Subject: Bellows suction cups for our rental robots

Hello,

We rent out pick-and-place robots to sheet metal and glass shops. Our customers work them hard, often with untrained crews, and the cups suffer first. We need a 110 mm bellows vacuum suction cup in two versions, because our fleet has two kinds of holder. We would take 5,000 of each a year.

Each cup must lift 10 kg of level, smooth, airtight work at 0.6 bar of vacuum, with the arm starting upwards at 5 m/s². Sheets are often oily. Stacks vary, so a cup must take up 15 mm of height and 10 degrees of tilt. Halls run from 5 to 40 °C. We hope for 300,000 picks from a cup.

The holders stay as they are. Both have a flat face 50 mm across, an 8 mm vacuum hose, and metal that reaches 20 mm below that face. That metal must never touch the work.
- Holder A has a hollow G3/8 screw, put in from below, with a 20 mm collar and a 29 mm head.
- Holder B has a 31 mm stem with one 36.5 mm barb. The barb has a 30 degree lead-in, and its square back is 13.4 mm below the face.

From holder face to the free lip we have 55 mm. A cup, with anything you add to the holder, may weigh 120 g. One person must be able to change it on site in five minutes, without glue, and see at a glance which version it is.

Worn cups are thrown away, so we are aiming for 12 euros each, tooling included.

We understand that you have machining, sheet metal, plastics and rubber presses in house, and the usual suppliers of castings, springs, compounds, fittings and surface treatment.

Regards,
Fleet purchasing

The designer's answer:

## What the lift asks of the rubber

10 kg weighs 98 N. Starting upwards at 5 m/s² adds 50 N, so the steady pull is 148 N. If the arm starts abruptly, the load bounces on the rubber and the added part can double: 98 + 2 × 50 = 198 N. I design for 198 N, on oily sheet. A bellows that stiffens as it opens may raise that peak by some 10%, which is to be tested.

A 110 mm lip with a sealing band about 5 mm wide leaves a sealed circle of 98.6 mm. At 0.06 MPa it holds 7,636 mm² × 0.06 = 458 N, which is 2.3 times the abrupt pull. The area is sufficient. The harder questions are whether thin rubber stays round under that pull, and whether it stays on its holder.

## How many folds fit in 55 mm

| Option | Result at the brief's limits | Verdict |
|---|---|---|
| Lip only, no closed fold | The lip flattens by about 10 mm; 15 mm is needed | Too short |
| Lip and one full fold | 22.5 mm to the stop, 48.3 mm high | Chosen |
| A second full fold | Adds about 24 mm, so about 72 mm high | Too tall |
| One fold, lip backed by a bonded steel disc, 100 mm × 1.5 mm with a 49 mm hole | The disc adds 70 g to about 66 g of rubber, so the cup weighs 136 g; a stiff lip leaves about 13 mm of stroke | Too heavy, too short |

So the cup is all rubber: a lip, two cones that meet in a crest, and a neck.

## Two holders, two moulds

One cup for both holders would need an adaptor on holder A: a barbed 31 mm sleeve round the screw's 29 mm head. That leaves a wall of only 1 mm, and it adds a turned part and a second joint that can leak.

A threaded metal insert bonded into the neck would be thrown away with every worn cup. The 12 euro aim speaks against that. I make two bare rubber cups, each with its own seat, and colour them black and blue so that a crew can tell them apart.

**Black cup, holder A.** The bore is 19 mm, so it seals on the 20 mm collar with 5% stretch. Below it the neck is hollow, 31 mm wide, and takes the 29 mm head. The head bears under a flange that is 5.8 mm thick there. At 198 N the shear round the head is 198 / (2π × 14.5 × 5.8) = 0.37 MPa. A flange this short would give a barb little to hold, but it clamps well.

**Blue cup, holder B.** The bore is 28 mm, so the 31 mm stem stretches it by 11%. The barb snaps into a groove 3 mm deep, whose upper flank is 10.4 mm below the cup's top. The cup therefore sits 3 mm clear of the holder face, which leaves room to push it past its place. The groove lies level with the neck's root, where a pull does not flare the bore. A second groove nearer the top is only 0.8 mm deep, so that the rubber over the barb stays stiff. The barb's back bears on π × (18.25² − 15.5²) = 292 mm², or 0.68 MPa at 198 N.

Waist, crest, throat and neck also differ somewhat between the two cups.

## A wall that holds its shape and still leaves the mould

The hollow fold is moulded round a core, and the throat must stretch over that core to release it. The black throat, 49 mm, passes a 65 mm core: 33% stretch. The blue throat, 43 mm, passes about 61.5 mm: 43%. Our press shop strips such a piece only with walls under 3 mm, so lip and cones are 2.8 mm.

Shape and hardness make up for much of the thin wall, though not yet for enough on oily sheet:
- The rubber is 70 Shore A.
- The fold has a 3 mm inside radius. This leaves a bead 4.7 mm thick in the black crest and 5.1 mm in the blue, which holds the crest round and springs the fold open.
- From 27 mm radius inwards the upper cone thickens towards the neck, so that it does not snap through.

## Grip on oily sheet

The sealing band is smooth and no groove crosses it. Inside it a gutter feeds sixteen radial grooves, 1.9 mm wide, that run to the throat. A circular groove and crossing slanted grooves cut the inner tread into small lands. Oil has somewhere to go, and the lands press on the sheet. The grooves are 1.1 mm deep, which leaves 1.7 mm of lip above them.

## Stopping before metal meets glass

Four rubber lugs hang from the neck, with their faces 22.5 mm above the free lip. They land on the work through the throat and end the stroke. The holder's metal ends about 5.5 mm above those faces in both cups.

The notches between the lugs keep the air path open. Below the holder's metal they pass 4 × 3.3 × 5.5 = 73 mm², against 50 mm² in the 8 mm hose. If a hard landing pushes the blue cup up by its 3 mm of free stem, 33 mm² stays open, and the air flows more slowly.

## Material and process

Natural rubber swells in oil. Silicone tears more easily and costs more. Nitrile stands the oil and the 5 to 40 °C, at a price that suits a throwaway part.

With about 15 minutes of cure and 5 of handling, 5,000 cups take about 1,670 press hours a year. One single-cavity compression mould per version, each in its own press, can just do that in one shift, so a dearer injection mould has little to save.

| Piece | Material | Process | What it asks of the shape |
|---|---|---|---|
| Black cup | Nitrile with carbon black, 70 Shore A | Compression moulded at 160 °C, trimmed | Even thin wall; core and bore pin part at the flange's shoulder |
| Blue cup | Nitrile with silica and pigment, 70 Shore A | The same, in its own mould | Even thin wall; core and pin part between the fold's roof and the barb groove |

The mould parts at rim, crest, throat and top face, so no flash lies on the sealing band. The innermost tread lands have 0.4 mm root radii, against tearing when the throat is stretched.

## Moulding, fitting and changing

The press shop lays a weighed blank round the core, cures it, opens the mould, blows air through the core and draws the cup off by its neck. It then trims the flash and checks bore, lip and leakage. Nothing in the cup is bought in or assembled, and it carries no cable or sensor. The hose ends at the holder.

- **Black:** pass the screw up through throat and neck, and tighten until the flange is squeezed by about 0.8 mm.
- **Blue:** wet the stem, support the lugs through the throat, and push the cup 2 to 3 mm past its place until the barb snaps in. I estimate a push of 160 N, still to be tested. The barb's square back resists pulling off, so a worn cup is cut off the stem. An open knife can slip on the tight rubber and cut a hand, so with the first blue cups for each robot with holder B I pack cut-resistant gloves and a knife whose blade springs back when it leaves the rubber, to be kept at the robot. Both are to be tried on the 7 mm thick neck, without scoring the stem.

## Check against the brief

The model below doesn't have the stronger crest that I ask for. No cup goes out before the crest is proved, and no blue one to a robot without knife and gloves.

- **110 mm size:** met.
- **55 mm height:** met. Black is 48.3 mm over its vent pip; blue is 48 mm with its gap to the holder.
- **120 g:** met. I budget 105 g a cup; about 53 cm³ at 1.25 g/cm³ gives 66 g.
- **10 kg at 0.6 bar and 5 m/s²:** missed on oily sheet. Suction gives 458 N, but I estimate that the bellows stays round and sealed only to about 270 N on oily sheet. That is 1.4 times the abrupt pull, but 26 N short of the twice the steady pull that vacuum handling asks for on oily work, 2 × 148 = 296 N. The bead in the crest must be made thicker until pull tests on oily sheet at 40 °C reach that figure. How thick, and how much stiffer the fold then becomes, has still to be worked out; it may cost some of the 7.5 mm of spare stroke.
- **15 mm of height:** met, with 22.5 mm.
- **10 degrees of tilt:** room is there, sealing to be tested. Tilt closes one side of the black throat by 49 × tan 10° = 8.6 mm, and the gap there is over 15 mm in both cups.
- **Holders and hose:** sizes met; the hold of both seats is to be tested.
- **No metal on the work:** met in normal picking, by about 5.5 mm less the lugs' slight squeeze. If a hard landing pushes the blue cup up against the holder face, 2.5 mm is left before the lugs squash, so hard landings are to be tested. If metal gets through, the lugs must be made longer, at the cost of spare stroke.
- **Oil and 5 to 40 °C:** met by the choice of nitrile, whose ordinary grades serve from about −20 to 100 °C.
- **300,000 picks:** to be tested, chiefly at the fold and the groove floors.
- **Five-minute change without glue:** no glue is needed; the time is to be tested.
- **Telling the versions apart:** met, by colour.
- **5,000 of each a year:** within reach on one shift, with one mould and one press each, if the 20 minute cycle holds; to be tested.
- **12 euros:** not costed. Rubber, 20 minutes of press cycle, trimming and the mould's share must be added up before moulds are ordered. One-piece nitrile, no metal insert and compression moulds serve the 12 euro aim. The knife and gloves, one set for each robot with holder B, come on top.

Weak spots that stay open:
- Vacuum keeps the fold shut only up to about 6 kg. A 10 kg load hangs 10 to 12 mm into the stroke on 4 to 7 N/mm, so it bounces at 3 to 4 Hz. Arms should start gently; whether yours can ramp up to their 5 m/s² is a question to you, still unanswered.
- A soft batch of rubber lowers both the bellows' strength and the barb's hold, so hardness needs checking on every batch. The lowest hardness to let through has to be set from the pull tests.
- The 2.8 mm wall is close to the press shop's limit, so there is little room to add rubber outside the crest's bead if tests ask for it.

design.py (build123d, millimetres) builds the pieces and their assembly, and ends with product, the parts list, where each made piece names the folder of its shop programs. Its other words: bodies: what moves as one, the first standing still; joints: a tree, each at 0 in the pose drawn; loose: taken away before the rest moves; order: each copy with the way it comes from, and how far; show: about six seconds of the product at work; part_of: the larger machine; limbs: a latch, tab or flap that bends as part of its piece; yearly: how many are made in a year; spec: the ratings, loads, sizes and flows of such a product; turn: leaves its place by turning; drives: what moves each axis; tools: tool points with their payload.

FILE: design.py
"""Bellows vacuum suction cups, 110 mm: one nitrile moulding each, black with a narrow bore and blue with a wide one."""

from math import asin, atan2, cos, degrees, hypot, radians, sin, sqrt, tan
from types import SimpleNamespace

from build123d import *


# Radii (_R) run from the bore's axis, heights (_Z) from the plane on which the free lip stands.
# Sizes in which the two cups differ. Waist and crest are the corners of the section before they are rounded;
# the crown is the dome of the lip's back, the flat is the ring round the throat, and the port is the bore inside the lugs.
BLACK = SimpleNamespace(
    border_z=5, crown=0.8, waist_r=28.4, waist_z=13, crest_r=38, neck_r=19.5, neck_z=37, height=48,
    throat_r=24.5, flat_r=28, port_r=15.5, lug_r=18, lug_root_r=20,
)
BLUE = SimpleNamespace(
    border_z=4, throat_r=21.5, flat_r=26, port_r=14, lug_r=17.5, lug_root_r=21,
    crown=0.2, waist_r=24.5, waist_z=13.2, crest_r=37, neck_r=21, neck_z=35.5, height=45,
)

# Lip and both cones have one even wall: thin enough to stretch off the mould's core, and at 70 Shore A stiff enough to stay round.
WALL = 2.8

# Rim and back of the lip
LIP_R, RIM_PARTING_Z = 55, 2.3
EDGE_R = 54.4
BORDER_R = 54
BACK_R = 50.5  # from here to the waist the back is domed

# Bellows
WAIST_FILLET = 1
CREST_Z, CREST_FILLET = 25, 2
FOLD_FILLET = 3  # leaves a bead in the crest, which holds it round and springs the fold open
FLARE_R, FLARE_FILLET = 27, 6  # from here inward the upper cone thickens, so that it doesn't snap through
THROAT_FILLET = 1  # from here one ramp runs up to the fold, and rides off the core

# Neck
NECK_FILLET = 1
SMALL_FILLET = 0.5

# The cups are sold bare; the fitting belongs to the robot.
# Seat in the blue cup: it is pushed, wetted, onto a 31 stem (11% stretch) until the stem's 36.5 barb snaps into the inner groove
BORE_END_Z = 40.5
MOUTH_R = 17.5  # the mouth takes the stem and the barb's 30 degree lead-in
GRIP_GROOVE_Z, GRIP_GROOVE_PITCH = 33.5, 4
GRIP_GROOVE_WIDTH = 2.2
GRIP_GROOVE_DEPTH = 3  # level with the neck's root, where a pull doesn't flare the bore
OUTER_GROOVE_DEPTH = 0.8  # shallow, so that the shoulder over the barb stays stiff

# Seat in the black cup: a hollow G3/8 screw with a 20 collar and a 29 head comes up through the throat,
# and clamps the top of the hollow neck against the holder
NARROW_BORE_R = 9.5
BORE_CHAMFER = 0.5
SHOULDER_Z, SHOULDER_FILLET = 42, 1

# Top face of the black cup
SEAM_R, SEAM_STEP = 16.5, 0.2
PIP_R, PIP_HEIGHT, PIP_ANGLE = 0.7, 0.3, -25

# Stop lugs
LUGS = 4
LUG_Z, LUG_ROOT_Z, LUG_FILLET = 22.5, 30, 1
NOTCH_WIDTH, NOTCH_DEPTH = 3.3, 6.5

# Sealing band and tread
BAND_R, BAND_STEP = 49.3, 1.2
GUTTER_R = 49
PAD_TIP_R, PAD_CREASE_R = 47, 42
SECTORS = 16
GROOVE_DEPTH = 1.1  # a little shallow, so that the thin lip keeps 1.7 over the grooves
RADIAL_WIDTH = 1.9
RING_R, RING_WIDTH, RING_DRAFT = 36, 1.4, 20
SLANT_R, SLANT_OVERRUN, SLANT_WIDTH = 35.5, 0.2, 1.1
ROOT_FILLET = 0.4  # where the grooves run into the throat

BLUE_X, BLUE_Y = -104.5, -19
BLUE_TURN, BLUE_SPIN = 1.5, 4

# At work
# Vacuum keeps the fold shut under work of up to 6 kg. Heavier work hangs on the bellows, which stiffens as it opens:
# the payload rides 10 to 12 mm into the stroke, on 4 to 7 N/mm
VACUUM_BAR = 0.6  # the bellows stays round and the band sealed under a pull of 300 N on dry work, 270 N on oiled
PAYLOAD_KG = 10
TILT_ANGLE = 10
FOLD_ANGLE = 12  # both sides of the fold shut by this give the fold's 13 mm of the 22.5 mm stroke
LOADED_ANGLE = 2
LIP_ROOT_Z, CONE_ROOT_Z = 11.5, 15.5  # where the rubber bends, under and over the waist
LIFT = 25  # the carrying robot's move
BLACK_AIR = (0, 0, BLACK.waist_z), (0, 0, (SHOULDER_Z + BLACK.height) / 2)  # the air's way, from behind the throat to the end of the bore
BLUE_AIR = (0, -16, 17), (0, 9, 37)

SECTOR = 360 / SECTORS


def lip_z(cup, r, depth):
    """Height of the lip at that depth under its domed back; round the throat it is flat."""
    waist, back = Vector(cup.waist_r, cup.waist_z), Vector(BACK_R, cup.border_z)
    radius = (back - waist).length ** 2 / (8 * cup.crown) + cup.crown / 2
    centre = (waist + back) / 2 + (back - waist).normalized().rotate(Axis.Z, -90) * (radius - cup.crown)
    return centre.Y + sqrt((radius - depth) ** 2 - (max(r, cup.flat_r) - centre.X) ** 2)


def land(cup, r):
    """A point on the tread's lands."""
    return r, lip_z(cup, r, WALL)


def floor(cup, r):
    """A point on the floor of the grooves and the gutter."""
    return r, lip_z(cup, r, WALL - GROOVE_DEPTH)


def bellows_inside(cup):
    """Corners of the bellows' inside, one wall behind the cones: flare, fold and top of the throat."""
    upper = atan2(cup.neck_z - CREST_Z, cup.crest_r - cup.neck_r)
    lower = atan2(CREST_Z - cup.waist_z, cup.crest_r - cup.waist_r)
    roof_z, funnel_z = CREST_Z - WALL / cos(upper), CREST_Z + WALL / cos(lower)  # both at the crest's radius
    fold_in = (funnel_z - roof_z) / (tan(upper) + tan(lower))
    return (
        (FLARE_R, roof_z + (cup.crest_r - FLARE_R) * tan(upper)),
        (cup.crest_r - fold_in, roof_z + fold_in * tan(upper)),
        (cup.throat_r, funnel_z - (cup.crest_r - cup.throat_r) * tan(lower)),
    )


def cup_section(cup):
    """Half section of lip, bellows, neck and lug ring, down to the floor of the tread's grooves."""
    waist, crest = (cup.waist_r, cup.waist_z), (cup.crest_r, CREST_Z)
    neck_root, neck_top, lug_root = (cup.neck_r, cup.neck_z), (cup.neck_r, cup.height), (cup.lug_root_r, LUG_ROOT_Z)
    flare, fold, throat = bellows_inside(cup)
    gutter, border, back = floor(cup, GUTTER_R), (BORDER_R, cup.border_z), (BACK_R, cup.border_z)
    with BuildSketch(Plane.XZ) as section:
        with BuildLine():
            Polyline(
                waist, crest, neck_root, neck_top, (cup.port_r, cup.height), (cup.port_r, LUG_Z), (cup.lug_r, LUG_Z),
                lug_root, flare, fold, throat, floor(cup, cup.throat_r), floor(cup, cup.flat_r),
            )
            ThreePointArc(floor(cup, cup.flat_r), floor(cup, RING_R), gutter)
            Polyline(gutter, (BAND_R, gutter[1] - BAND_STEP), (EDGE_R, 0), (LIP_R, RIM_PARTING_Z), border, back)
            SagittaArc(waist, back, cup.crown)
        make_face()
        for corner, radius in (
            (waist, WAIST_FILLET), (crest, CREST_FILLET), (neck_root, SMALL_FILLET), (neck_top, NECK_FILLET),
            (lug_root, LUG_FILLET), (flare, FLARE_FILLET), (fold, FOLD_FILLET), (throat, THROAT_FILLET),
            (gutter, SMALL_FILLET), (border, SMALL_FILLET),
        ):
            fillet(section.vertices().sort_by_distance(corner)[0], radius)
    return section.sketch


def tread_lands(cup):
    """The pads and lattice lands that stand between the radial, circular and crossing grooves."""
    roots = [(r, lip_z(cup, r, GROOVE_DEPTH)) for r in (PAD_TIP_R, PAD_CREASE_R, RING_R, cup.flat_r, cup.throat_r)]
    with BuildPart() as lands:
        with BuildSketch(Plane.XZ):
            with BuildLine():
                ThreePointArc(*[land(cup, r) for r in (cup.flat_r, RING_R, PAD_CREASE_R)])
                Polyline(land(cup, PAD_CREASE_R), floor(cup, PAD_TIP_R), *roots, land(cup, cup.throat_r), land(cup, cup.flat_r))
            make_face()
        revolve(axis=Axis.Z)
        # The circular groove's inner flank stands square to the lands, so that it leaves them no sharp edge.
        with BuildSketch(Plane.XZ):
            with Locations((RING_R + RING_WIDTH / 2, land(cup, RING_R)[1] + GROOVE_DEPTH / 2)):
                Trapezoid(RING_WIDTH + WALL * tan(radians(RING_DRAFT)), 2 * WALL, 90 - RING_DRAFT, 90, align=(Align.MAX, Align.CENTER))
        revolve(axis=Axis.Z, mode=Mode.SUBTRACT)
        with BuildSketch():
            with PolarLocations(RING_R, SECTORS):
                Rectangle(2 * (LIP_R - RING_R), RADIAL_WIDTH)
            for hand in (1, -1):
                outer, inner = Vector(SLANT_R, 0), Vector(cup.throat_r - SLANT_OVERRUN, 0).rotate(Axis.Z, hand * SECTOR)
                with PolarLocations(0, SECTORS):
                    SlotCenterPoint((outer + inner) / 2, outer, SLANT_WIDTH)
        extrude(amount=cup.waist_z, mode=Mode.SUBTRACT)
    return lands.part


def cup_body(cup):
    """Lip, tread, bellows, neck and lugs: all but the seat for the fitting."""
    section, lands = cup_section(cup), tread_lands(cup)
    floor_z = floor(cup, cup.throat_r)[1]
    with BuildPart() as body:
        revolve(section, axis=Axis.Z)
        add(lands)
        # Round roots on the innermost lands keep the stretched throat from tearing.
        roots = body.edges().filter_by(GeomType.LINE).filter_by(Plane.XY).filter_by_position(Axis.Z, floor_z - ROOT_FILLET, floor_z + ROOT_FILLET)
        fillet(roots.filter_by(lambda e: min(hypot(v.X, v.Y) for v in e.vertices()) < cup.throat_r + SLANT_WIDTH / 2), ROOT_FILLET)
        # The notches keep the port open when the lugs bear on the work.
        with BuildSketch(Plane.XY.offset(LUG_Z)):
            with PolarLocations(0, LUGS, start_angle=SECTOR / 2):
                Rectangle(cup.lug_root_r, NOTCH_WIDTH, align=(Align.MIN, Align.CENTER))
        extrude(amount=NOTCH_DEPTH, mode=Mode.SUBTRACT)
    return body.part


def make_black_cup():
    body = cup_body(BLACK)  # with tread and lugs like the blue cup's
    with BuildPart() as cup:
        add(body)
        # The narrow bore seals on the fitting's collar, and the fitting's head bears under its shoulder.
        with BuildSketch(Plane.XY.offset(SHOULDER_Z)):
            Circle(SEAM_R)
            Circle(NARROW_BORE_R, mode=Mode.SUBTRACT)
        extrude(amount=BLACK.height - SHOULDER_Z)
        fillet(cup.edges().sort_by_distance((0, BLACK.port_r, SHOULDER_Z))[0], SHOULDER_FILLET)
        # Seam on the top face, with the pip that the mould's vent leaves
        with BuildSketch(Plane.XY.offset(BLACK.height)):
            Circle(SEAM_R)
        extrude(amount=-SEAM_STEP, mode=Mode.SUBTRACT)
        with BuildSketch(Plane.XY.offset(BLACK.height - SEAM_STEP)):
            with PolarLocations(SEAM_R, 1, start_angle=PIP_ANGLE):
                Circle(PIP_R)
        extrude(amount=SEAM_STEP + PIP_HEIGHT)
        chamfer(cup.edges().sort_by_distance((0, NARROW_BORE_R, BLACK.height))[0], BORE_CHAMFER)
    return cup.part


def make_blue_cup():
    body = cup_body(BLUE)  # with bellows and neck like the black cup's
    with BuildPart() as cup:
        add(body)
        # The inner groove takes the fitting's barb, the outer one leaves two ribs on its stem, and a cone leads it in.
        with BuildSketch(Plane.XZ):
            with Locations((BLUE.port_r, GRIP_GROOVE_Z)):
                RectangleRounded(2 * GRIP_GROOVE_DEPTH, GRIP_GROOVE_WIDTH, SMALL_FILLET)
            with Locations((BLUE.port_r, GRIP_GROOVE_Z + GRIP_GROOVE_PITCH)):
                RectangleRounded(2 * OUTER_GROOVE_DEPTH, GRIP_GROOVE_WIDTH, SMALL_FILLET)
            Polygon((BLUE.port_r, BORE_END_Z), (MOUTH_R, BLUE.height), (BLUE.port_r, BLUE.height), align=None)
        revolve(axis=Axis.Z, mode=Mode.SUBTRACT)
    return cup.part


UPRIGHT = Location((0, 0, 0))
BEAD_R = BORDER_R - SMALL_FILLET * tan(atan2(BLUE.border_z - RIM_PARTING_Z, LIP_R - BORDER_R) / 2)  # centre of the rim's round edge
BEAD_Z = BLUE.border_z - SMALL_FILLET
SIDE_RUN, SIDE_RISE = BEAD_R - (BLUE.neck_r - NECK_FILLET), BLUE.height - NECK_FILLET - BEAD_Z
BLUE_LEAN = atan2(SIDE_RUN, SIDE_RISE) - asin((NECK_FILLET - SMALL_FILLET) / hypot(SIDE_RUN, SIDE_RISE))
BLUE_Z = BEAD_R * cos(BLUE_LEAN) + BEAD_Z * sin(BLUE_LEAN) + SMALL_FILLET
ON_ITS_SIDE = Location((BLUE_X, BLUE_Y, BLUE_Z)) * Rot(Z=BLUE_TURN) * Rot(X=-90 - degrees(BLUE_LEAN)) * Rot(Z=BLUE_SPIN)

LIP_ROOT = [-(BLACK.waist_r + (BLACK.waist_z - LIP_ROOT_Z) * (BACK_R - BLACK.waist_r) / (BLACK.waist_z - BLACK.border_z)), 0, LIP_ROOT_Z]
CONE_ROOT = [BLACK.waist_r + (CONE_ROOT_Z - BLACK.waist_z) * (BLACK.crest_r - BLACK.waist_r) / (CREST_Z - BLACK.waist_z), 0, CONE_ROOT_Z]
SPAN = LIP_R + 1


def folded(left, right):
    """The black cup with each side of its fold shut by so many degrees, and its lip level."""
    return {"Black cup-bellows": left, "Black cup-lip": right, "pick.turn": right}


if __name__ == "__main__":
    assembly = Compound(children=[
        UPRIGHT * make_black_cup(),  # Black cup-1
        ON_ITS_SIDE * make_blue_cup(),  # Blue cup-1
    ])

product = {
    "name": "Bellows vacuum suction cup, 110 mm",
    "yearly": 5000,
    "part_of": "pick-and-place robot",
    "pieces": {
        "Black cup": {"folder": "black_cup", "material": "rubber NBR", "finish": "black rubber"},
        "Blue cup": {"folder": "blue_cup", "material": "rubber NBR", "finish": "#0a78e0 rubber"},
    },
    "bodies": {"blue cup": ["Blue cup-1"], "black cup": ["Black cup-1"]},
    "joints": [
        {"name": "pick", "type": "turn-slide", "on": "blue cup", "moves": "black cup", "at": LIP_ROOT, "axis": [0, 0, 1], "about": [0, 1, 0],
         "range": {"slide": [0, LIFT], "turn": [0, FOLD_ANGLE]}, "loose": True},
    ],
    "limbs": [
        {"name": "Black cup-lip", "of": "Black cup-1", "box": [[-SPAN, -SPAN, -1], [SPAN, SPAN, LIP_ROOT_Z]],
         "at": LIP_ROOT, "axis": [0, -1, 0], "range": [0, FOLD_ANGLE]},
        {"name": "Black cup-bellows", "of": "Black cup-1", "box": [[-SPAN, -SPAN, CONE_ROOT_Z], [SPAN, SPAN, BLACK.height + 1]],
         "at": CONE_ROOT, "axis": [0, -1, 0], "range": [0, FOLD_ANGLE]},
    ],
    "drives": [],  # vacuum through the bore shuts the fold, and the rubber opens it again
    "tools": [{"on": "Black cup-1", "at": [0, 0, 0], "payload_kg": PAYLOAD_KG}, {"on": "Blue cup-1", "at": [BLUE_X, BLUE_Y, BLUE_Z], "payload_kg": PAYLOAD_KG}],
    "order": [{"put": ["Blue cup-1"]}, {"put": ["Black cup-1"], "from": [1, 0, 0], "travel": LIP_R}],
    "show": [
        {"move": folded(TILT_ANGLE, 0), "seconds": 0.6},  # the lip stays seated while the neck tilts
        {"move": folded(0, TILT_ANGLE), "seconds": 0.8},
        {"move": folded(0, 0), "seconds": 0.5},
        {"move": folded(FOLD_ANGLE, FOLD_ANGLE), "seconds": 0.9},  # vacuum on
        {"move": folded(LOADED_ANGLE, LOADED_ANGLE), "seconds": 0.7},  # the bellows takes up the payload
        {"move": {"pick.slide": LIFT}, "seconds": 1},
        {"move": {"pick.slide": 0}, "seconds": 1},
        {"move": folded(FOLD_ANGLE, FOLD_ANGLE), "seconds": 0.5},  # the work is set down
        {"move": folded(0, 0), "seconds": 0.5},  # blow-off
    ],
    "spec": {
        "grams": 210,
        # The pressure is a vacuum: it acts from outside
        "loads": [{"in": copy, "bar": VACUUM_BAR} for copy in ("Black cup-1", "Blue cup-1")],
        "flows": [
            {"of": "air", "bar": VACUUM_BAR, "in": list((place * Pos(*inlet)).position), "out": list((place * Pos(*outlet)).position), "bore": 8}
            for place, (inlet, outlet) in ((UPRIGHT, BLACK_AIR), (ON_ITS_SIDE, BLUE_AIR))
        ],
    },
}
